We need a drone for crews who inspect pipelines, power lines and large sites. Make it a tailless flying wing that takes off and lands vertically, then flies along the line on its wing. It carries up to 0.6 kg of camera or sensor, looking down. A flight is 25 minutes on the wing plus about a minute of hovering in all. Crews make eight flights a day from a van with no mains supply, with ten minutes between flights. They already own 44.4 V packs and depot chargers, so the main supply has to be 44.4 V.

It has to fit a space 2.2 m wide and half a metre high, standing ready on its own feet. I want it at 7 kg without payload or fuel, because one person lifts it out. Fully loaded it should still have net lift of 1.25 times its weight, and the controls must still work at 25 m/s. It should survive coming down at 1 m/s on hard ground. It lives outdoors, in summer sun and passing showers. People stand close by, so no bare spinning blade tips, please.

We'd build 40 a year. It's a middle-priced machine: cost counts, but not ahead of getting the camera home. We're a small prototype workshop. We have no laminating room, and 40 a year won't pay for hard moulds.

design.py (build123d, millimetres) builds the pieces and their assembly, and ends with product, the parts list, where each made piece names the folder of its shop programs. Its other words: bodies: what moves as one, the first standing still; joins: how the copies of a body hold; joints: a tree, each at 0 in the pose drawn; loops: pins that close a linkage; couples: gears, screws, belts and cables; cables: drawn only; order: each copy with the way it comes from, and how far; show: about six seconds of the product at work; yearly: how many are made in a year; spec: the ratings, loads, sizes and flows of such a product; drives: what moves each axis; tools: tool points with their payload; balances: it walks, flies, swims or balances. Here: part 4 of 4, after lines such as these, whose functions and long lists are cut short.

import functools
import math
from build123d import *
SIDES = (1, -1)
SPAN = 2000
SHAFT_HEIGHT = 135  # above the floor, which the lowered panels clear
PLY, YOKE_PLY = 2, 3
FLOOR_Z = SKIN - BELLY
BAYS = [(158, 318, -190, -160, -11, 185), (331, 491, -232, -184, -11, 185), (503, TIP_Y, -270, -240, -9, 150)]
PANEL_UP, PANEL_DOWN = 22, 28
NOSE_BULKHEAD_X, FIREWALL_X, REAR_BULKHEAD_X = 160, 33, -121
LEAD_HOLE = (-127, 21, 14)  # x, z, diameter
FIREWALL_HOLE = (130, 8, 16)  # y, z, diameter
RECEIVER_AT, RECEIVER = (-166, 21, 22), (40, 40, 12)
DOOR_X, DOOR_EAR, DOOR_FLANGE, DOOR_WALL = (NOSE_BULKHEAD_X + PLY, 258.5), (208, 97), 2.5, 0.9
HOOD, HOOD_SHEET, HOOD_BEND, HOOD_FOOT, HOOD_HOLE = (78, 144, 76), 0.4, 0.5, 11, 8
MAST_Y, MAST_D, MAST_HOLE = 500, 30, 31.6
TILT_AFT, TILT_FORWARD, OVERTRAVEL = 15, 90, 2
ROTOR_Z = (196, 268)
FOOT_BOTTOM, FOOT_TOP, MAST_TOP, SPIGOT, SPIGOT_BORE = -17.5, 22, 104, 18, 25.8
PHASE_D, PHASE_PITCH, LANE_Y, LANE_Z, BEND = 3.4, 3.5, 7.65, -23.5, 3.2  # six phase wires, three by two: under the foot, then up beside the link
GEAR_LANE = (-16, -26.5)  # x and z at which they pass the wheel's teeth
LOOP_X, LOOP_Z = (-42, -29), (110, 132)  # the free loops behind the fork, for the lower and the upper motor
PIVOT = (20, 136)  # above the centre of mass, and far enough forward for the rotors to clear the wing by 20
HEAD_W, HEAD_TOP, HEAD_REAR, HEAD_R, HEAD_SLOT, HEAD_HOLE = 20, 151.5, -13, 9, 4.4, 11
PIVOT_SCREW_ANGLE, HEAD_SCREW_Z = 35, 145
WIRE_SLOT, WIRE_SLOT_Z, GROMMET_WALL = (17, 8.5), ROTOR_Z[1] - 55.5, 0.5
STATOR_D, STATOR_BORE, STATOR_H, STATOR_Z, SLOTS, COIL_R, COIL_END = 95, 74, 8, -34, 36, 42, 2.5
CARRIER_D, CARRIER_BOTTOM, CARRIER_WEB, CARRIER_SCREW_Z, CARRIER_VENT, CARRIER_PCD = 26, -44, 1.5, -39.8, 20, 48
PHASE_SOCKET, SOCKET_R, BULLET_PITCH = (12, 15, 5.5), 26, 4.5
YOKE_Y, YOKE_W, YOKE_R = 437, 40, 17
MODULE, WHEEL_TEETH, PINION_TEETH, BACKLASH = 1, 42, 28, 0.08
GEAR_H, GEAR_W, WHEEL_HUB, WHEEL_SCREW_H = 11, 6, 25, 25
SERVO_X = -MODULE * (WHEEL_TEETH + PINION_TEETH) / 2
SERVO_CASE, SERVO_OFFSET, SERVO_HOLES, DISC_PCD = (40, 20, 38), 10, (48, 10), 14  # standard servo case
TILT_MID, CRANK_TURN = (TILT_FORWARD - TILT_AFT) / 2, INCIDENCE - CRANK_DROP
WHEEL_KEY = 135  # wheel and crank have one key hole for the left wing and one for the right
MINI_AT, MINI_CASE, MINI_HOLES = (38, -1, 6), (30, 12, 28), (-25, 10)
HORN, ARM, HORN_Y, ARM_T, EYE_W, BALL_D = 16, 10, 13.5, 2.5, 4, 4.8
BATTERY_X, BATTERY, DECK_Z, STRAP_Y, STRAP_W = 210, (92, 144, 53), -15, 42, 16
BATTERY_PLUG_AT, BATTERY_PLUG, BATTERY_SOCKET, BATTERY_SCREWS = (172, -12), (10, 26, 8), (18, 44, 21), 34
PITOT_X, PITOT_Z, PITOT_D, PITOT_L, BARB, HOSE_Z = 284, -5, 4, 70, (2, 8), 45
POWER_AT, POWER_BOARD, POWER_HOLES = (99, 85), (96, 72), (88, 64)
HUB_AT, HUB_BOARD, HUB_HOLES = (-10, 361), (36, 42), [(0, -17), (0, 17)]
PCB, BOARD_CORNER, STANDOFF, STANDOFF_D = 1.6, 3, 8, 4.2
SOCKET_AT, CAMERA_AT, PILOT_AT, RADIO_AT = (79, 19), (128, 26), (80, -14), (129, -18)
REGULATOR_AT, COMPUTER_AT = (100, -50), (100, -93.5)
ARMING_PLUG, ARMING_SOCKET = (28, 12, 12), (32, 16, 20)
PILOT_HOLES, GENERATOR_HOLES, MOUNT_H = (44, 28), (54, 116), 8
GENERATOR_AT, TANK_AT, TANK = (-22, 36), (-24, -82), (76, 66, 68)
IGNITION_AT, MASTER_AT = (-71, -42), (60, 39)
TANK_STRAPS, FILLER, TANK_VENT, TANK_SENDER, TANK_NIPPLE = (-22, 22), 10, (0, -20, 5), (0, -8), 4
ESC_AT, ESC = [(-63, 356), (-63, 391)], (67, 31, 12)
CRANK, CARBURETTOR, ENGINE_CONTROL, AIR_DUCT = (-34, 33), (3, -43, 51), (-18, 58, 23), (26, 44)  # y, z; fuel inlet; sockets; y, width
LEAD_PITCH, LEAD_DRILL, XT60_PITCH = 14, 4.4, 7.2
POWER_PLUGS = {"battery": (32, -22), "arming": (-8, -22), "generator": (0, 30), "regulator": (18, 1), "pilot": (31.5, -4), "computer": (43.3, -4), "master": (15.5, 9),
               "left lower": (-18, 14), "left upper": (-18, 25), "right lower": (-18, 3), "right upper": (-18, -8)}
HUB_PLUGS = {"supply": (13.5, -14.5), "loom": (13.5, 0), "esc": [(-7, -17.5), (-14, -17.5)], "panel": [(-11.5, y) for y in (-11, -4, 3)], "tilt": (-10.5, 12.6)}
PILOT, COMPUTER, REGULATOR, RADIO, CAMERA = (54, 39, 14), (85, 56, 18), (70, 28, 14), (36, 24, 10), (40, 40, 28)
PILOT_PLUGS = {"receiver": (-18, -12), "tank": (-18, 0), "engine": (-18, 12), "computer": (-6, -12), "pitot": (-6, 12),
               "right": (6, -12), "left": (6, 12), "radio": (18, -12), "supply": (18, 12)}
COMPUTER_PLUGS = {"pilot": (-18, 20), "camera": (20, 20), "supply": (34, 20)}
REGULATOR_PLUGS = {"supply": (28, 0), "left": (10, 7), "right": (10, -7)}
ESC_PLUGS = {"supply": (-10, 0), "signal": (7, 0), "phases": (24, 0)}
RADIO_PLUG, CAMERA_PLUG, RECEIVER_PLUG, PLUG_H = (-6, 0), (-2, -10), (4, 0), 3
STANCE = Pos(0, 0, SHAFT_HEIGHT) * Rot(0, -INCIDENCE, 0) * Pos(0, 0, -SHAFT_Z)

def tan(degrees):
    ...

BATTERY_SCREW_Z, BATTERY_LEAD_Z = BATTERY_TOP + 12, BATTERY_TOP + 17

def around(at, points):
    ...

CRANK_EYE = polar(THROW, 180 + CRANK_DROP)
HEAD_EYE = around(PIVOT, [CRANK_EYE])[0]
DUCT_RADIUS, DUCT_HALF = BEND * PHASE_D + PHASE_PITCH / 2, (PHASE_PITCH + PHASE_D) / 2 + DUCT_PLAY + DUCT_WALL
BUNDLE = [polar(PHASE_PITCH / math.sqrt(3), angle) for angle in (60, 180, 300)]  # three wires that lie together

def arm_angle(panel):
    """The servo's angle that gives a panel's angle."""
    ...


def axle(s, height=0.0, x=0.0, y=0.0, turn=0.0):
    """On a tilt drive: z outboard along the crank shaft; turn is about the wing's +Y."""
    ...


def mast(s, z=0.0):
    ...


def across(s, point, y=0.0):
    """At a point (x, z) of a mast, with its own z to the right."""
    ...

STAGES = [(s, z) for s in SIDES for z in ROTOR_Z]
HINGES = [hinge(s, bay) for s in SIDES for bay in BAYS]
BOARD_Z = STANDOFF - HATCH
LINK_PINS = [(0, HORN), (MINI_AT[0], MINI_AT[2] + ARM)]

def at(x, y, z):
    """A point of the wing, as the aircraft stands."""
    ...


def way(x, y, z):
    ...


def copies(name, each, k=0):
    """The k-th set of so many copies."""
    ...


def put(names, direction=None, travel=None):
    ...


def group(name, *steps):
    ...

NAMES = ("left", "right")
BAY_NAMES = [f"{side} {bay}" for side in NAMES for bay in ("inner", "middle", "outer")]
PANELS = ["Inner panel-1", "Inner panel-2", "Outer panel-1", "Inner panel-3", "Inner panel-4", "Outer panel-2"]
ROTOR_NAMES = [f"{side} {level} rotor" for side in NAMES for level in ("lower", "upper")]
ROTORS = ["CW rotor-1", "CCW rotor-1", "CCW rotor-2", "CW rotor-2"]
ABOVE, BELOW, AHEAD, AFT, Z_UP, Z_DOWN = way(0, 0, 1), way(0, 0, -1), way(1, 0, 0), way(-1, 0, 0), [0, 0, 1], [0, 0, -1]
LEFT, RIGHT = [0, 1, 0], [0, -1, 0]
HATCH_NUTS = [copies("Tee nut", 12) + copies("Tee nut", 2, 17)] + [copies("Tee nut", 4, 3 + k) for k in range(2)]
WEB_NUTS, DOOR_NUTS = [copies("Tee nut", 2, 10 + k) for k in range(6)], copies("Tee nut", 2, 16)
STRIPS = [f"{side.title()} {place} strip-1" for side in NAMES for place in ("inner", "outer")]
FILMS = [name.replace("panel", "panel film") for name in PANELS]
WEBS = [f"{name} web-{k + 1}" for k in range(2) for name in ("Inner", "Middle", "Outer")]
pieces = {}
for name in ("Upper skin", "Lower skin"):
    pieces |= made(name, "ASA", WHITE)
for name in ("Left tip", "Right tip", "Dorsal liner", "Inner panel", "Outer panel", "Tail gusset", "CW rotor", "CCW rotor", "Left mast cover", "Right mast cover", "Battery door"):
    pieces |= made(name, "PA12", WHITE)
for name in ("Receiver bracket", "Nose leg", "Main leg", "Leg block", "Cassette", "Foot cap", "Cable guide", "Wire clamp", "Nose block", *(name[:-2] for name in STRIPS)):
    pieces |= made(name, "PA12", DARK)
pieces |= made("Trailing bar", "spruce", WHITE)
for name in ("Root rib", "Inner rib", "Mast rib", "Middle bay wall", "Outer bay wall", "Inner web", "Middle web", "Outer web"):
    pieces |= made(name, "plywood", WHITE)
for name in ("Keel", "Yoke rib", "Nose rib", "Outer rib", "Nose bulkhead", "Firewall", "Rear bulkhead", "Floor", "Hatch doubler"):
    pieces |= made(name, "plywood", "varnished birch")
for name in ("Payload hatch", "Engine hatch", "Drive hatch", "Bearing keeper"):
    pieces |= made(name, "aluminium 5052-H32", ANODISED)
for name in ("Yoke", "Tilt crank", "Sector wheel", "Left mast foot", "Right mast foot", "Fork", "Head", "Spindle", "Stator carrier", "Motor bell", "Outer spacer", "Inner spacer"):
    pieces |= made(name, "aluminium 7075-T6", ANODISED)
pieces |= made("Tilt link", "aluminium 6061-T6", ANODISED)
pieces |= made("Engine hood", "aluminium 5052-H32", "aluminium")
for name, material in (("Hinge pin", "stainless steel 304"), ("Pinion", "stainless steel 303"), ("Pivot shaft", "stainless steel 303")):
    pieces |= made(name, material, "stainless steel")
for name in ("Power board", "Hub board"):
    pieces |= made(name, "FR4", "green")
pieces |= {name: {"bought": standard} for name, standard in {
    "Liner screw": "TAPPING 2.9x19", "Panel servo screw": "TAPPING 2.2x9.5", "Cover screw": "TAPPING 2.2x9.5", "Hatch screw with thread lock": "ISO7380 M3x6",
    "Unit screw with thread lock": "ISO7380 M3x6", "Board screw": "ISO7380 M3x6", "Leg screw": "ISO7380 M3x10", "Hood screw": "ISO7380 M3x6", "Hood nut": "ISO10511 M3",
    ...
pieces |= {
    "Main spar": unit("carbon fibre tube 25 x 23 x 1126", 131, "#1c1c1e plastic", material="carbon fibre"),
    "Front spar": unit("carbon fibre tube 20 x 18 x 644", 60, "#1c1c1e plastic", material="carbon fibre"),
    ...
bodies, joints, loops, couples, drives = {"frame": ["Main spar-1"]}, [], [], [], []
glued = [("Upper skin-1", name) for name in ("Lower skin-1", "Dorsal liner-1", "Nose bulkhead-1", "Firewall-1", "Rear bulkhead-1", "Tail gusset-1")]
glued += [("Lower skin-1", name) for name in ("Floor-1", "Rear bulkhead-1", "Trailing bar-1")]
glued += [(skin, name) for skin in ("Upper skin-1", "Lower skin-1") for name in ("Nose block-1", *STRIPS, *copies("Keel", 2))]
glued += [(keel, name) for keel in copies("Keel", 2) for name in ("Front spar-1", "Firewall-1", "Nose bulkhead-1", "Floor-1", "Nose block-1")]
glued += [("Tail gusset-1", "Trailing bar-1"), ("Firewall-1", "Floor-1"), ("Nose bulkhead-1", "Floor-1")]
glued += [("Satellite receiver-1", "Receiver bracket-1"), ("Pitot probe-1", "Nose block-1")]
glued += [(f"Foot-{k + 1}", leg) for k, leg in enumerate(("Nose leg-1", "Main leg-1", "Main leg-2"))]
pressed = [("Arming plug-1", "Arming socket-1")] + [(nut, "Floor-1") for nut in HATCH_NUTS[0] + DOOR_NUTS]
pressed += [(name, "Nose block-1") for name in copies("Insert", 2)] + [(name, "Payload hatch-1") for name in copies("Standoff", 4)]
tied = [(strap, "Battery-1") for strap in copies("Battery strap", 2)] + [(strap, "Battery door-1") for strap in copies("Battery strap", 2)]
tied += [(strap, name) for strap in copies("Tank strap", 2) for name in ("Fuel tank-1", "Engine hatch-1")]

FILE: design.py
# The frame is bonded on a flat building board, and a ground bar through both hollow cranks holds the yokes in line until the bond has cured.
frame_steps = [
    put("Main spar-1"), put("Root rib-1", LEFT, 450),
    group("firewall", put("Firewall-1"), put(copies("Firewall grommet", 2), AHEAD, 10)), put("@firewall", RIGHT, 20),
    group("nose bulkhead", put("Nose bulkhead-1"), put("Battery socket-1", AHEAD, 10), put(copies("Socket screw", 2), AFT, 15)), put("@nose bulkhead", RIGHT, 20),
    put("Rear bulkhead-1", RIGHT, 20), put("Root rib-2", RIGHT, 450), put(copies("Keel", 2), ABOVE, 110), put("Front spar-1", LEFT, 700),
    group("floor", put("Floor-1"), put(HATCH_NUTS[0] + DOOR_NUTS, ABOVE, 10)), put("@floor", BELOW, 30),
    group("nose block", put("Nose block-1"), put(copies("Insert", 2), BELOW, 10)), put("@nose block", AHEAD, 30)]
closing_steps, head_steps, hatch_steps = [], [], []

for k, (s, side) in enumerate(zip(SIDES, NAMES)):
    n, out, inward, body = k + 1, [0, s, 0], [0, -s, 0], f"{side} head"
    one = lambda *names: [f"{name}-{n}" for name in names]
    tip, mast_foot = f"{side.title()} tip-1", f"{side.title()} mast foot-1"
    outer_rings, inner_rings = copies("Tilt bearing outer ring", 2, k), copies("Tilt bearing inner ring", 2, k)
    pivot_rings = list(zip(copies("Pivot bearing outer ring", 2, k), copies("Pivot bearing inner ring", 2, k)))
    pins, keys, bushes = copies("Mast pin", 2, k), copies("Spindle set screw", 3, k), copies("Link bush", 2, k)
    bodies[body] = one("Head", "Head pin", "Head grommet", "Pivot shaft", "Pivot snap ring", "Pivot set screw", "Spindle", "Spindle sleeve", "Grommet", "Wire clamp")
    bodies[body] += [inner for _, inner in pivot_rings] + keys + copies("Clamp screw", 2, k) + copies("Motor bearing inner ring", 4, k)
    bodies[body] += [c for name in ("Stator carrier", "Motor stator", "Phase socket", "Inner spacer", "Spindle snap ring") for c in copies(name, 2, k)]
    bodies[f"{side} link"] = one("Tilt link") + bushes
    bodies[f"{side} crank"] = one("Tilt crank", "Crank pin", "Crank snap ring", "Sector wheel", "Wheel set screw") + inner_rings
    bodies[f"{side} pinion"] = one("Pinion", "Tilt servo disc") + copies("Pinion screw", 4, k)
    joints += [{"name": f"{side} tilt", "type": "hinge", "on": "frame", "moves": body, "at": list(across(s, PIVOT).position), "axis": LEFT, "range": [-TILT_AFT, TILT_FORWARD]},
               {"name": f"{side} tilt link", "type": "hinge", "on": body, "moves": f"{side} link", "at": list(across(s, HEAD_EYE).position), "axis": LEFT},
               {"name": f"{side} crank", "type": "hinge", "on": "frame", "moves": f"{side} crank", "at": list(axle(s, YOKE_W / 2).position), "axis": LEFT},
               {"name": f"{side} tilt servo", "type": "hinge", "on": "frame", "moves": f"{side} pinion", "at": list(axle(s, GEAR_H, SERVO_X).position), "axis": LEFT}]
    loops += [{"between": [f"{side} link", f"{side} crank"], "at": list(across(s, CRANK_EYE).position), "axis": LEFT}]
    couples += [{"follows": f"{side} tilt servo", "drive": f"{side} crank", "ratio": -WHEEL_TEETH / PINION_TEETH, "between": one("Pinion", "Sector wheel")}]
    # the thrust, 20 behind the pivot, asks 1.4 N m in hover and keeps all play on one side
    drives += [{"joint": f"{side} tilt", "by": one("Tilt servo", "Tilt servo disc"), "rated": 2, "peak": 5.7, "speed": 260}]

    ribs = one("Root rib", "Inner rib", "Yoke rib", "Mast rib", "Nose rib", "Outer rib")
    walls = one("Middle bay wall", "Outer bay wall", "Inner web", "Middle web", "Outer web")
    glued += [(skin, name) for skin in ("Upper skin-1", "Lower skin-1") for name in ribs + walls + [tip]]
    glued += [("Main spar-1", name) for name in ribs[:5] + one("Yoke", "Leg block")] + [("Front spar-1", name) for name in ribs[:2]]
    glued += [(f"Outer spar-{n}", name) for name in ribs[3:] + [tip]] + [(ribs[0], name) for name in ("Nose bulkhead-1", "Firewall-1", "Rear bulkhead-1", "Floor-1")]
    glued += [("Trailing bar-1", name) for name in (ribs[0], ribs[1], ribs[3], *walls[:2], tip)]
    glued += [(walls[2], ribs[0]), (walls[2], ribs[1]), (walls[3], ribs[1]), (walls[3], ribs[3]), (walls[3], walls[0]), (walls[4], walls[1])]
    glued += [(walls[4], name) for name in ribs[3:] + [tip]] + [("Lower skin-1", name) for name in one("Hatch doubler", "Leg block")]
    glued += [one("Hatch doubler", "Yoke rib"), one("Mast tube", "Fork"), one("Cable guide", "Fork")]
    glued += [(mast_foot, name) for name in one("Mast tube", "Foot cap")] + [(f"Spindle-{n}", name) for name in one("Head", "Spindle sleeve", "Grommet")]
    glued += [(pins[0], mast_foot), (pins[1], f"Fork-{n}")] + [(pin, f"Mast tube-{n}") for pin in pins]
    pressed += [(ring, f"Yoke-{n}") for ring in outer_rings] + [(outer, f"Fork-{n}") for outer, _ in pivot_rings] + [(name, f"Tilt link-{n}") for name in bushes]
    pressed += [one("Stop pin", "Yoke"), one("Stop buffer", "Stop pin"), one("Crank pin", "Tilt crank"), one("Head pin", "Head"), one("Head grommet", "Head")]
    pressed += [(name, f"Yoke-{n}") for name in copies("Foot dowel", 2, k)]
    pressed += [(nut, f"Hatch doubler-{n}") for nut in HATCH_NUTS[n]]
    pressed += [(name, f"Leg block-{n}") for name in copies("Insert", 2, n)] + [(name, f"Drive hatch-{n}") for name in copies("Standoff", 2, 2 + k)]

    frame_steps += [
        group(f"{side} leg block", put(one("Leg block")), put(copies("Insert", 2, n), BELOW, 10)), put(f"@{side} leg block", out, 320),
        *[group(BAY_NAMES[b] + " web", put(WEBS[b]), put(WEB_NUTS[b], AHEAD, 10)) for b in range(3 * k, 3 * k + 3)],
        put(f"@{side} inner web", out, 20), put(one("Inner rib"), out, 280), put(f"@{side} middle web", out, 20), put(one("Middle bay wall"), AFT, 20),
        group(f"{side} crank", put(one("Tilt crank")), put(one("Crank pin"), out, 20)),
        group(f"{side} link", put(one("Tilt link")), put(bushes, out, 10)),
        group(f"{side} foot", put(mast_foot), {"put": [f"@{side} link"], "path": [[4, 0, 0], [0, 0, 60]]}),
        group(f"{side} tilt drive",
              put(one("Yoke")), {"put": [outer_rings[0], inner_rings[0]], "path": [[0, 10 * s, 0], way(0, 0, 50)]}, put(one("Sector wheel"), ABOVE, 50),
              put([outer_rings[1], inner_rings[1]], out, 15), put(one("Stop pin"), inward, 30), {"put": one("Stop buffer"), "path": [[0, 11.5 * s, 0], way(30, 0, 0)]},
              put(one("Yoke rib"), inward, 15), put(copies("Yoke screw", 2, k), inward, 15),
              put(one("Tilt servo", "Tilt servo disc"), inward, 30), put(copies("Tilt servo screw", 4, k), inward, 40),
              {"put": one("Pinion"), "path": [[0, 9 * s, 0], way(4, 0, 0), way(0, 0, 50)]}, put(copies("Pinion screw", 4, k), out, 40),
              put(copies("Foot dowel", 2, k), out, 15), put(one("Bearing keeper"), out, 15), put(f"@{side} crank", out, 60), put(one("Crank snap ring"), inward, 10),
              put(one("Wheel set screw"), way(-1, 0, tan(WHEEL_KEY - TILT_MID)), 30),
              put(f"@{side} foot", out, 40), put(copies("Foot screw", 2, k), out, 50), put(one("Foot cap"), Z_DOWN, 50)),
        put(f"@{side} tilt drive", out, 160), put(one("Mast rib"), out, 100), put(one("Nose rib"), out, 40), put(f"@{side} outer web", out, 20),
        put(one("Outer bay wall"), AFT, 20), put(one("Outer spar"), out, 280), put(one("Outer rib"), out, 90), put(tip, out, 40),
        group(f"{side} doubler", put(one("Hatch doubler")), put(HATCH_NUTS[n], ABOVE, 10)), put(f"@{side} doubler", BELOW, 20)]

    motor_steps = [put(one("Head")), put(one("Head grommet"), Z_UP, 25),
                   group(f"{side} spindle", put(one("Spindle")), put(one("Spindle sleeve"), Z_DOWN, 70)),
                   put(f"@{side} spindle", Z_UP, 20), put(keys[0], [-1, 0, 0], 20), put(one("Wire clamp"), [-1, 0, 0], 10), put(copies("Clamp screw", 2, k), [-1, 0, 0], 15)]
    for m in (2 * k, 2 * k + 1):
        own = lambda *names: [f"{name}-{m + 1}" for name in names]
        name, rings = ROTOR_NAMES[m], list(zip(copies("Motor bearing outer ring", 2, m), copies("Motor bearing inner ring", 2, m)))
        bodies[name] = [ROTORS[m], *own("Motor bell", "Motor magnet ring", "Outer spacer", "Bell snap ring"), *copies("Rotor sleeve", 4, m), *copies("Rotor screw", 4, m), *(outer for outer, _ in rings)]
        joints += [{"name": name, "type": "hinge", "on": body, "moves": name, "at": list(mast(*STAGES[m]).position), "axis": Z_UP if "CCW" in ROTORS[m] else Z_DOWN}]
        # Half of the wake falls on the wing, which takes back 37% of the thrust. Fully loaded, a pair must give 69 N in hover: 4300 rpm and 2.2 N m.
        # At the controllers' limit of 50 A it gives 98 N (5150 rpm, 3.1 N m), which leaves 1.4 times the weight.
        drives += [{"joint": name, "by": own("Motor stator", "Motor magnet ring"), "rated": 2.3, "peak": 3.1, "speed": 5200 * 6}]
        glued += [own("Motor stator", "Stator carrier"), own("Phase socket", "Stator carrier"), own("Motor magnet ring", "Motor bell")]
        glued += [(sleeve, ROTORS[m]) for sleeve in copies("Rotor sleeve", 4, m)]
        pressed += [(outer, f"Motor bell-{m + 1}") for outer, _ in rings]
        motor_steps += [
            put(own("Stator carrier"), Z_UP, 140), put(keys[1 + m % 2], [1, 0, 0], 20), put(own("Motor stator"), Z_UP, 130), put(own("Phase socket"), Z_DOWN, 6),
            group(f"{name} bell", put(own("Motor bell")), put(list(rings[1]), Z_DOWN, 50), put(own("Outer spacer", "Inner spacer"), Z_DOWN, 50), put(list(rings[0]), Z_DOWN, 40),
                  put(own("Bell snap ring"), Z_DOWN, 30), put(own("Motor magnet ring"), Z_DOWN, 20)),
            put(f"@{name} bell", Z_UP, 130), put(own("Spindle snap ring"), Z_UP, 90), *[put(one("Grommet"), [-1, 0, 0], 10)] * (m % 2 == 0),
            group(name, put(ROTORS[m]), put(copies("Rotor sleeve", 4, m), Z_UP, 45)), put(f"@{name}", Z_UP, 110), put(copies("Rotor screw", 4, m), Z_UP, 60)]
    over_link = [[0, 0, SPIGOT + 0.3], [4, 0, 0], [0, 0, 110]]
    head_steps += [
        {"put": one("Mast tube"), "path": over_link}, put(pins[0], [1, 0, 0], 15),
        group(f"{side} fork", put(one("Fork")), put(one("Cable guide"), Z_DOWN, 30), put(list(pivot_rings[0]), LEFT, 10), put(list(pivot_rings[1]), RIGHT, 10)),
        {"put": [f"@{side} fork"], "path": over_link}, put(pins[1], [-1, 0, 0], 15),
        group(f"{side} rotor head", *motor_steps), put(f"@{side} rotor head", Z_UP, 40), put(one("Head pin"), out, 35),
        put(one("Pivot shaft"), RIGHT, 45), put(one("Pivot snap ring"), LEFT, 10), put(one("Pivot set screw"), [1, 0, tan(PIVOT_SCREW_ANGLE)], 15),
        put(f"{side.title()} mast cover-1", out, 80), put(copies("Cover screw", 2, k), BELOW, 15)]
    hatch_steps += [
        group(f"{side} drive hatch", put(one("Drive hatch")), put(copies("Standoff", 2, 2 + k), BELOW, 15), put(one("Hub board"), ABOVE, 15),
              put(copies("Board screw", 2, 2 + k), ABOVE, 15), put(copies("Speed controller", 2, k), ABOVE, 15), put([f"Unit screw with thread lock-{19 + 4 * k + i}" for i in range(4)], BELOW, 15)),
        put(f"@{side} drive hatch", BELOW, 40), put(copies("Hatch screw with thread lock", 4, 3 + k), BELOW, 15)]

# The short arm gives a panel 1.6 times the servo's torque at neutral and twice at full travel: 1 N m rated, against 0.9 at 28 m/s.
ARM_DOWN, ARM_UP = arm_angle(-PANEL_DOWN), arm_angle(PANEL_UP)
for b, (name, place) in enumerate(zip(BAY_NAMES, HINGES)):
    own = lambda *names: [f"{piece}-{b + 1}" for piece in names]
    point = lambda x, z: list((place * Pos(x, HORN_Y, z)).position)
    screws, nuts, balls, bushes = copies("Link screw", 2, b), copies("Link nut", 2, b), copies("Link ball", 2, b), copies("Hinge bush", 3, b)
    bodies |= {f"{name} panel": [PANELS[b], FILMS[b], *own("Hinge pin"), screws[0], nuts[0], balls[0]],
               f"{name} arm": [*own("Servo arm"), screws[1], nuts[1], balls[1]], f"{name} pushrod": own("Pushrod")}
    joints += [{"name": f"{name} servo", "type": "hinge", "on": "frame", "moves": f"{name} arm", "at": point(MINI_AT[0], MINI_AT[2]), "axis": LEFT, "range": [ARM_DOWN, ARM_UP]},
               {"name": f"{name} link", "type": "hinge", "on": f"{name} arm", "moves": f"{name} pushrod", "at": point(*LINK_PINS[1]), "axis": LEFT},
               {"name": f"{name} panel", "type": "hinge", "on": "frame", "moves": f"{name} panel", "at": point(0, 0), "axis": LEFT}]
    loops += [{"between": [f"{name} pushrod", f"{name} panel"], "at": point(*LINK_PINS[0]), "axis": LEFT}]
    drives += [{"joint": f"{name} servo", "by": own("Panel servo", "Servo arm"), "rated": 0.5, "peak": 0.9, "speed": 400}]
    glued += [(piece, PANELS[b]) for piece in (FILMS[b], *own("Hinge pin"))] + [(bush, f"Cassette-{b + 1}") for bush in bushes]
    pressed += [(nut, WEBS[b]) for nut in WEB_NUTS[b]]
    closing_steps += [
        group(f"{name} cassette", put(own("Cassette")), put(bushes, LEFT, 10), put(own("Panel servo", "Servo arm"), LEFT, 70), put(copies("Panel servo screw", 2, b), LEFT, 70),
              group(f"{name} panel", put(PANELS[b]), put(FILMS[b], way(-BAYS[b % 3][5], 0, 0.5 - BAYS[b % 3][4]), 170)), put(f"@{name} panel", AFT, 30),
              put(own("Hinge pin"), RIGHT, 200), {"put": own("Pushrod") + balls, "path": [[0, 0.5, 0], way(-60, 0, 0)]},
              put(screws, LEFT, 20), put(nuts, RIGHT, 3)),
        put(f"@{name} cassette", AFT, 90), put(copies("Cassette screw", 2, b), AFT, 60)]

order = [
    *frame_steps, put("Lower skin-1", BELOW, 60),
    put(STRIPS, ABOVE, 80), put("Pitot probe-1", AHEAD, 50),
    group("upper skin", put("Upper skin-1"), put("Tail gusset-1", BELOW, 30), put("Dorsal liner-1", ABOVE, 60), put("Receiver bracket-1", BELOW, 70), put(copies("Liner screw", 2), ABOVE, 25),
          {"put": ["Satellite receiver-1"], "path": [way(0, 0, 0.5), way(-8, 0, 0), [0, 80, 0], way(0, 0, -60)]}),
    put("@upper skin", Z_UP, 160),
    *closing_steps, put("Trailing bar-1", AFT, 80), *head_steps,
    put(["Nose leg-1", *copies("Main leg", 2)], BELOW, 20), put(copies("Leg screw", 6), BELOW, 20), put(copies("Foot", 3), Z_DOWN, 10),
    *hatch_steps,
    group("engine hatch", put("Engine hatch-1"), put("Ignition switch-1", ABOVE, 30), put("Switch nut-1", BELOW, 25),
          group("generator", put("Generator set-1"), put(copies("Rubber mount", 4, 1), BELOW, 15)), put("@generator", ABOVE, 40), put([f"Unit screw with thread lock-{15 + i}" for i in range(4)], BELOW, 15),
          group("hood", put("Engine hood-1"), put("Hood grommet-1", RIGHT, 10)), put("@hood", ABOVE, 90), put(copies("Hood screw", 4), BELOW, 15), put(copies("Hood nut", 4), ABOVE, 10),
          put("Fuel tank-1", ABOVE, 90), {"put": copies("Tank strap", 2), "in_place": "tied"}),
    put("@engine hatch", BELOW, 100), put(copies("Hatch screw with thread lock", 6, 1), BELOW, 15),
    group("payload hatch", put("Payload hatch-1"), put("Master switch-1", ABOVE, 30), put("Switch nut-2", BELOW, 25),
          put(copies("Standoff", 4), BELOW, 15), put("Power board-1", ABOVE, 15), put(copies("Board screw", 4), ABOVE, 15),
          group("autopilot", put("Flight controller-1"), put(copies("Rubber mount", 4), BELOW, 15)), put("@autopilot", ABOVE, 20),
          put("Arming socket-1", ABOVE, 40), put(["Mission computer-1", "Servo regulator-1", "Camera-1", "Radio-1"], ABOVE, 90), put(copies("Unit screw with thread lock", 14), BELOW, 15)),
    put("@payload hatch", BELOW, 70), put(copies("Hatch screw with thread lock", 6) + copies("Hatch screw with thread lock", 2, 10), BELOW, 15),
    group("battery", put("Battery door-1"), put("Battery-1", ABOVE, 30), {"put": copies("Battery strap", 2), "in_place": "tied"}),
    put("@battery", BELOW, 80), put(copies("Door screw", 2), BELOW, 15), put("Arming plug-1", BELOW, 20)]


def cable(d, cores, finish, wing, beyond=()):
    """Straight runs between points of the wing, and then (body, point, radius) on a mast, with bends of BEND diameters; a hose has no cores."""
    points = [Vector(at(*p)) for p in wing] + [point for _, point, _ in beyond]
    owners = ["frame"] * len(wing) + [body for body, _, _ in beyond]
    radii = [BEND * d] * len(wing) + [radius for _, _, radius in beyond]
    runs = [(b - a).normalized() for a, b in zip(points, points[1:])]
    through = [[owners[0], points[0], runs[0]]]
    for owner, corner, radius, before, after in zip(owners[1:], points[1:], radii[1:], runs, runs[1:]):
        back = radius * tan(before.get_angle(after) / 2)
        if back > 0.5:
            middle = corner + (after - before).normalized() * (math.hypot(back, radius) - radius)
            through += [[owner, corner - before * back, before], [owner, middle, (before + after).normalized()]]
        through += [[owner, corner + after * back, after]]
    through += [[owners[-1], points[-1], runs[-1]]]
    return {"d": d, "finish": finish, "through": [[owner, list(point), list(run)] for owner, point, run in through]} | ({"cores": cores} if cores else {})


def rise(place, plug, height, z):
    """From a plug so high above its hatch straight up to z."""
    x, y = around(place, [plug])[0]
    return [(x, y, FLOOR_Z + height), (x, y, z)]


def from_board(name, z, aside=0.0):
    x, y = POWER_PLUGS[name]
    return rise(POWER_AT, (x + aside, y), BOARD_Z + PCB, z)


def from_pilot(name, z):
    return rise(PILOT_AT, PILOT_PLUGS[name], MOUNT_H + PILOT[2] + PLUG_H, z)


def from_computer(name, z):
    return rise(COMPUTER_AT, COMPUTER_PLUGS[name], COMPUTER[2] + PLUG_H, z)


def from_regulator(name, z):
    return rise(REGULATOR_AT, REGULATOR_PLUGS[name], REGULATOR[2] + PLUG_H, z)


def from_hub(s, plug, z):
    return rise((HUB_AT[0], s * HUB_AT[1]), plug, BOARD_Z + PCB, z)


def from_controller(s, k, name, z, aside=0.0):
    return rise((ESC_AT[k][0] + aside, s * ESC_AT[k][1]), ESC_PLUGS[name], ESC[2] + PLUG_H, z)


def sided(s, *points):
    return [(x, s * y, z) for x, y, z in points]


def into_servo(s, bay, lead_in):
    """Into the foot of a panel servo, which lies the same way round in both wings."""
    x, y, z = bay[3] + MINI_AT[0] - 4, s * (bay[0] + bay[1]) / 2 + MINI_AT[1] + 8 - MINI_CASE[2], bay[4] + MINI_AT[2]
    return [(x, y - 12, z + lead_in)] * bool(lead_in) + [(x, y - 12, z), (x, y, z)]


SLEEVED = "grey glass fibre fabric"  # heat sleeve on the leads and the fuel hose that reach the engine
RED, BLACK, SIGNAL, HOSE = "red rubber", "black rubber", "grey rubber", "yellow rubber"
HOLE_Y, HOLE_Z, LEAD_X, LEAD_Z = FIREWALL_HOLE[0], FIREWALL_HOLE[1], LEAD_HOLE[0] - 3, LEAD_HOLE[1]
POLES = ((1, RED), (-1, BLACK))
FUEL_X, FUEL_Z = GENERATOR_AT[0] + CARBURETTOR[0], FLOOR_Z + MOUNT_H + CARBURETTOR[2]
HOOD_REAR = GENERATOR_AT[0] - HOOD[0] / 2 - 11


def into_engine(dy, dz, y=HOLE_Y):
    """From a line at y round the hood's open rear to the generator set's controller."""
    x, end_y, z = GENERATOR_AT[0] + ENGINE_CONTROL[0], GENERATOR_AT[1] + ENGINE_CONTROL[1] + dy, FLOOR_Z + MOUNT_H + ENGINE_CONTROL[2] + dz
    return [(HOOD_REAR, y + dy, z), (HOOD_REAR, end_y, z), (x, end_y, z)]


# Rails
#   44.4 V bus, 103 A in hover, 181 A at peak and 14 to 17 A in cruise: 12S battery, by a blind-mate socket and leads of 8.4 mm2 to the power board's shunts.
#     The 900 W generator set (XT60, 30 A fuse) feeds it ahead of the arming plug; its 20 A carry the cruise and recharge the battery.
#   44.4 V drives: from the bus through the arming plug, the stop that cuts every drive. On it hang the four speed controllers (XT60 and 4 mm2,
#     26 A in hover and 45 at peak) and the servo regulator (XT30, 5 A fuse).
#   7.4 V, 12 A for each wing, against 9.8 A with all four servos stalled: a channel of the servo regulator to each hub board, with a fuse for each servo.
#   5 V, 4 A: the power board's converter (2 A fuse), which the master switch stops, to the flight controller and the mission computer.
# Drivers and inputs
#   Four rotor motors, 34 A in hover and 50 at peak: a 60 A sensorless controller each, by three FEP wires of 4 mm2 up the mast, with bullet plugs at both ends;
#     the upper ones pass through the spindle.
#   Two tilt servos (VH plug, 5.6 A) and six panel servos (XH plug, 1.4 A), each with its own driver and encoder: a three-core lead from the hub board.
#   Hub boards: six pulse signals each, by a loom from the flight controller; two of them go on to the speed controllers.
#   Flight controller: satellite receiver, radio, pitot hose, tank level, link to the computer, bus volts and amps from the power board, and a loom to
#     the generator set's controller for start, stop, throttle, speed and head temperature. That controller stops the engine when the loom is lost.
#   Mission computer: camera. Ignition switch: shorts the generator set's ignition by hand. The only fan is on the engine's flywheel; there are no brakes.
# The battery comes out with its door and is charged outside. Its leads have the slack to let the payload hatch down by 70.
cables = [
    *[cable(6.5, 1, colour, from_board("battery", BATTERY_LEAD_Z, -s * LEAD_PITCH / 2) + [
        (x, BATTERY_PLUG_AT[1] - s * LEAD_PITCH / 2, BATTERY_LEAD_Z) for x in (POWER_AT[0] + 14 - s * LEAD_PITCH / 2, DOOR_X[0])]) for s, colour in POLES],
    *[cable(6.5, 1, RED, from_board("arming", 18, s * LEAD_PITCH / 2) + rise(SOCKET_AT, (s * LEAD_PITCH / 2, 0), ARMING_SOCKET[2], 18)[::-1]) for s in SIDES],
    *[cable(3, 1, SLEEVED, from_board("generator", 28, s * XT60_PITCH / 2) + [(70, HOLE_Y + 1.6 * s, HOLE_Z + 2)] + into_engine(1.6 * s, 2.5)) for s in SIDES],
    cable(4, 2, RED, from_board("regulator", 26) + from_regulator("supply", 26)[::-1]),
    cable(3.5, 6, SIGNAL, from_board("pilot", 38) + from_pilot("supply", 32)[::-1]),
    cable(3.5, 2, RED, from_board("computer", 38) + from_computer("supply", 32)[::-1]),
    cable(2.5, 2, SIGNAL, from_board("master", 12) + rise(MASTER_AT, (0, 0), 15, 12)[::-1]),
    cable(2.5, 6, SIGNAL, from_pilot("computer", 13) + from_computer("pilot", 13)[::-1]),
    cable(2.5, 6, SIGNAL, from_pilot("radio", 12) + rise(RADIO_AT, RADIO_PLUG, RADIO[2] + PLUG_H, 12)[::-1]),
    cable(3, 4, SIGNAL, rise(CAMERA_AT, CAMERA_PLUG, CAMERA[2] + PLUG_H, 20) + from_computer("camera", 20)[::-1]),
    cable(3.2, 0, HOSE, from_pilot("pitot", HOSE_Z) + [(x, -2 * BATTERY_PLUG_AT[1], HOSE_Z) for x in (NOSE_BULKHEAD_X - 20, NOSE_BULKHEAD_X + 30)]
          + [(BATTERY_X + 20, 0, HOSE_Z), (PITOT_X - 19, 0, HOSE_Z), (PITOT_X - 19, 0, PITOT_Z), (PITOT_X, 0, PITOT_Z)]),
    cable(2.5, 6, SIGNAL, from_pilot("receiver", 12) + [(60, -HOLE_Y - 2, HOLE_Z), (-40, -HOLE_Y - 2, HOLE_Z), (-80, -124, 28), (RECEIVER_AT[0] + 4, -90, 28)]
          + rise(RECEIVER_AT, RECEIVER_PLUG, RECEIVER_AT[2] + RECEIVER[2] + PLUG_H - FLOOR_Z, 47)[::-1]),
    cable(2.5, 3, SIGNAL, from_pilot("tank", 15) + [(54, 2 - HOLE_Y, HOLE_Z), (TANK_AT[0], 2 - HOLE_Y, HOLE_Z), (TANK_AT[0], 2 - HOLE_Y, 58)]
          + rise(TANK_AT, TANK_SENDER, TANK[2] + 4, 58)[::-1]),
    cable(3.5, 6, SLEEVED, from_pilot("engine", 14) + [(54, 60, 14), (54, HOLE_Y, HOLE_Z - 2)] + into_engine(0, -1.5)),
    cable(2.5, 2, SLEEVED, rise(IGNITION_AT, (0, 0), 15, 16) + into_engine(-4, 8.5)[1:]),
    cable(4.5, 0, SLEEVED, [(FUEL_X, y, FUEL_Z) for y in (TANK_AT[1] + TANK[1] / 2 + TANK_NIPPLE, GENERATOR_AT[1] + CARBURETTOR[1])])]

for s, side in zip(SIDES, NAMES):
    over, bend, body = 30 if s > 0 else 38, BEND * PHASE_D, f"{side} head"
    place = lambda x, y, z: Vector(x, s * (MAST_Y + y), SHAFT_HEIGHT + z)
    for k, level in enumerate(("lower", "upper")):
        row, socket_z = PHASE_PITCH * (0.5 - k), ROTOR_Z[k] + STATOR_Z - CARRIER_WEB - PHASE_SOCKET[2] / 2
        for i, (x, y) in zip((1, 0, -1), BUNDLE):
            lane, spread = -i * PHASE_PITCH, PHASE_PITCH * (i + 1.5 - 3 * k)
            low = (STANCE.inverse() * Pos(place(GEAR_LANE[0] + lane, 0, GEAR_LANE[1] - row))).position
            wing = from_controller(s, k, "phases", 10, lane) + sided(s, (low.X, 394 + 9 * k, 10), (low.X, 394 + 9 * k, low.Z), (low.X, YOKE_Y + 18, low.Z))
            climb = [("frame", place(lane, -MAST_D / 2 - 5, LANE_Z - row), bend), ("frame", place(lane, LANE_Y + row, LANE_Z - row), DUCT_RADIUS + row)]
            # Between the guide and the head's clamp or grommet the wires lie in a free loop, which unrolls as the head tilts:
            # 94 long against the 90 that the lower motor's need at full tilt, and 84 against 75 for the upper one's.
            loop = [(lane, LANE_Y + row, LOOP_Z[0] + 1), *((LOOP_X[k] - 1, spread, z) for z in LOOP_Z)]
            if k:
                ends = [(x, y, LOOP_Z[1] - 7), (x, y, WIRE_SLOT_Z - 5.5 + x), (-CARRIER_D / 2, y, WIRE_SLOT_Z + 5.5 + x / 2), (-SOCKET_R, i * BULLET_PITCH, socket_z)]
            else:
                ends = [(HEAD_REAR - PHASE_D / 2, i * PHASE_PITCH, z) for z in (LOOP_Z[1] - 4.5, socket_z)] + [(-SOCKET_R, i * BULLET_PITCH, socket_z)]
            cables.append(cable(PHASE_D, 1, BLACK, wing, climb + [("frame", place(*p), bend) for p in loop] + [(body, place(*p), bend) for p in ends]))
        for pole, colour in POLES:
            x = pole * PHASE_PITCH / 2
            feed = sided(s, (88 + 8 * k + x, 150, over), (88 + 8 * k + x, 188 + 8 * k, 12 + x), (-56 - 11 * k + x, 300 - 4 * k, 12 + x))
            cables.append(cable(PHASE_D, 1, colour, from_board(f"{side} {level}", over, pole * XT60_PITCH / 2) + feed + from_controller(s, 1 - k, "supply", 12, x)[::-1]))
        cables.append(cable(2, 2, SIGNAL, from_hub(s, HUB_PLUGS["esc"][k], 4) + from_controller(s, k, "signal", 4)[::-1]))
    panel_plugs = HUB_PLUGS["panel"][::s]
    cables += [
        cable(5, 2, RED, from_regulator(side, 32) + sided(s, (108, 150, 32), (110, 212, 8), (22, 300, 8)) + from_hub(s, HUB_PLUGS["supply"], 16)[::-1]),
        cable(4, 7, SIGNAL, from_pilot(side, 39) + sided(s, (118, 150, 39), (118, 220, 2), (-4, 300, 2), (-4, 335, 16)) + from_hub(s, HUB_PLUGS["loom"], 20)[::-1]),
        cable(3, 3, SIGNAL, from_hub(s, panel_plugs[0], 2) + sided(s, (-46, 366, 2), (-80, 366, -7.5), (LEAD_X, 366, -7.5), (LEAD_X, 338, LEAD_Z), (LEAD_X, 300, LEAD_Z))
              + into_servo(s, BAYS[0], 26)),
        cable(3, 3, SIGNAL, from_hub(s, panel_plugs[1], 2) + sided(s, (-46, 370, 2), (-80, 370, -7.5), (-118, 370, -7.5)) + sided(s, (LEAD_X, 400, -7.5), (LEAD_X, 444, -7.5))[:2 * (s < 0)]
              + into_servo(s, BAYS[1], 0)),
        cable(3, 3, SIGNAL, from_hub(s, panel_plugs[2], 2) + sided(s, (-46, 374, 2), (-80, 374, -7.5), (-113, 374, -7.5), (-118, 400, LEAD_Z), (LEAD_X, 425, LEAD_Z), (LEAD_X, 568, LEAD_Z), (-190, 580, 19))
              + into_servo(s, BAYS[2], 20)),
        cable(3.5, 3, SIGNAL, from_hub(s, HUB_PLUGS["tilt"], 9) + sided(s, (-60, 382, 9), (-60, YOKE_Y - YOKE_PLY + 8.5 - SERVO_CASE[2], 9)))]


def flight(turns, tilt, panels, seconds):
    move = {name: 360 * turns for name in ROTOR_NAMES} | {f"{side} tilt": angle for side, angle in zip(NAMES, tilt)}
    return {"move": move | {f"{name} servo": panels[b // 3] for b, name in enumerate(BAY_NAMES)}, "seconds": seconds, "steady": True}


product = {
    "name": "Flying-wing VTOL drone with two coaxial tilt rotors",
    "yearly": 40,
    "pieces": pieces,
    "bodies": bodies,
    "joins": [[a, b, how] for how, pairs in (("glue", glued), ("press", pressed), ("tie", tied)) for a, b in pairs],
    "joints": joints,
    "loops": loops,
    "couples": couples,
    "drives": drives,
    "tools": [{"on": "Camera-1", "at": at(*CAMERA_AT, FLOOR_Z), "payload_kg": 0.6}],
    "balances": True,
    "cables": cables,
    "order": order,
    "show": [flight(1, (0, 0), (0, 0), 0.8), flight(2, (-TILT_AFT, TILT_AFT), (0, 0), 0.7), flight(4, (TILT_FORWARD, TILT_FORWARD), (0, 0), 1.6),
             flight(5, (TILT_FORWARD, TILT_FORWARD), (ARM_UP, ARM_DOWN), 0.7), flight(6, (TILT_FORWARD, TILT_FORWARD), (ARM_DOWN, ARM_UP), 0.8),
             flight(8, (0, 0), (0, 0), 1.6)],
    "spec": {"grams": 7000, "size": [None, SPAN, None], "volts": 44.4, "use": "aircraft, outdoor"},
}
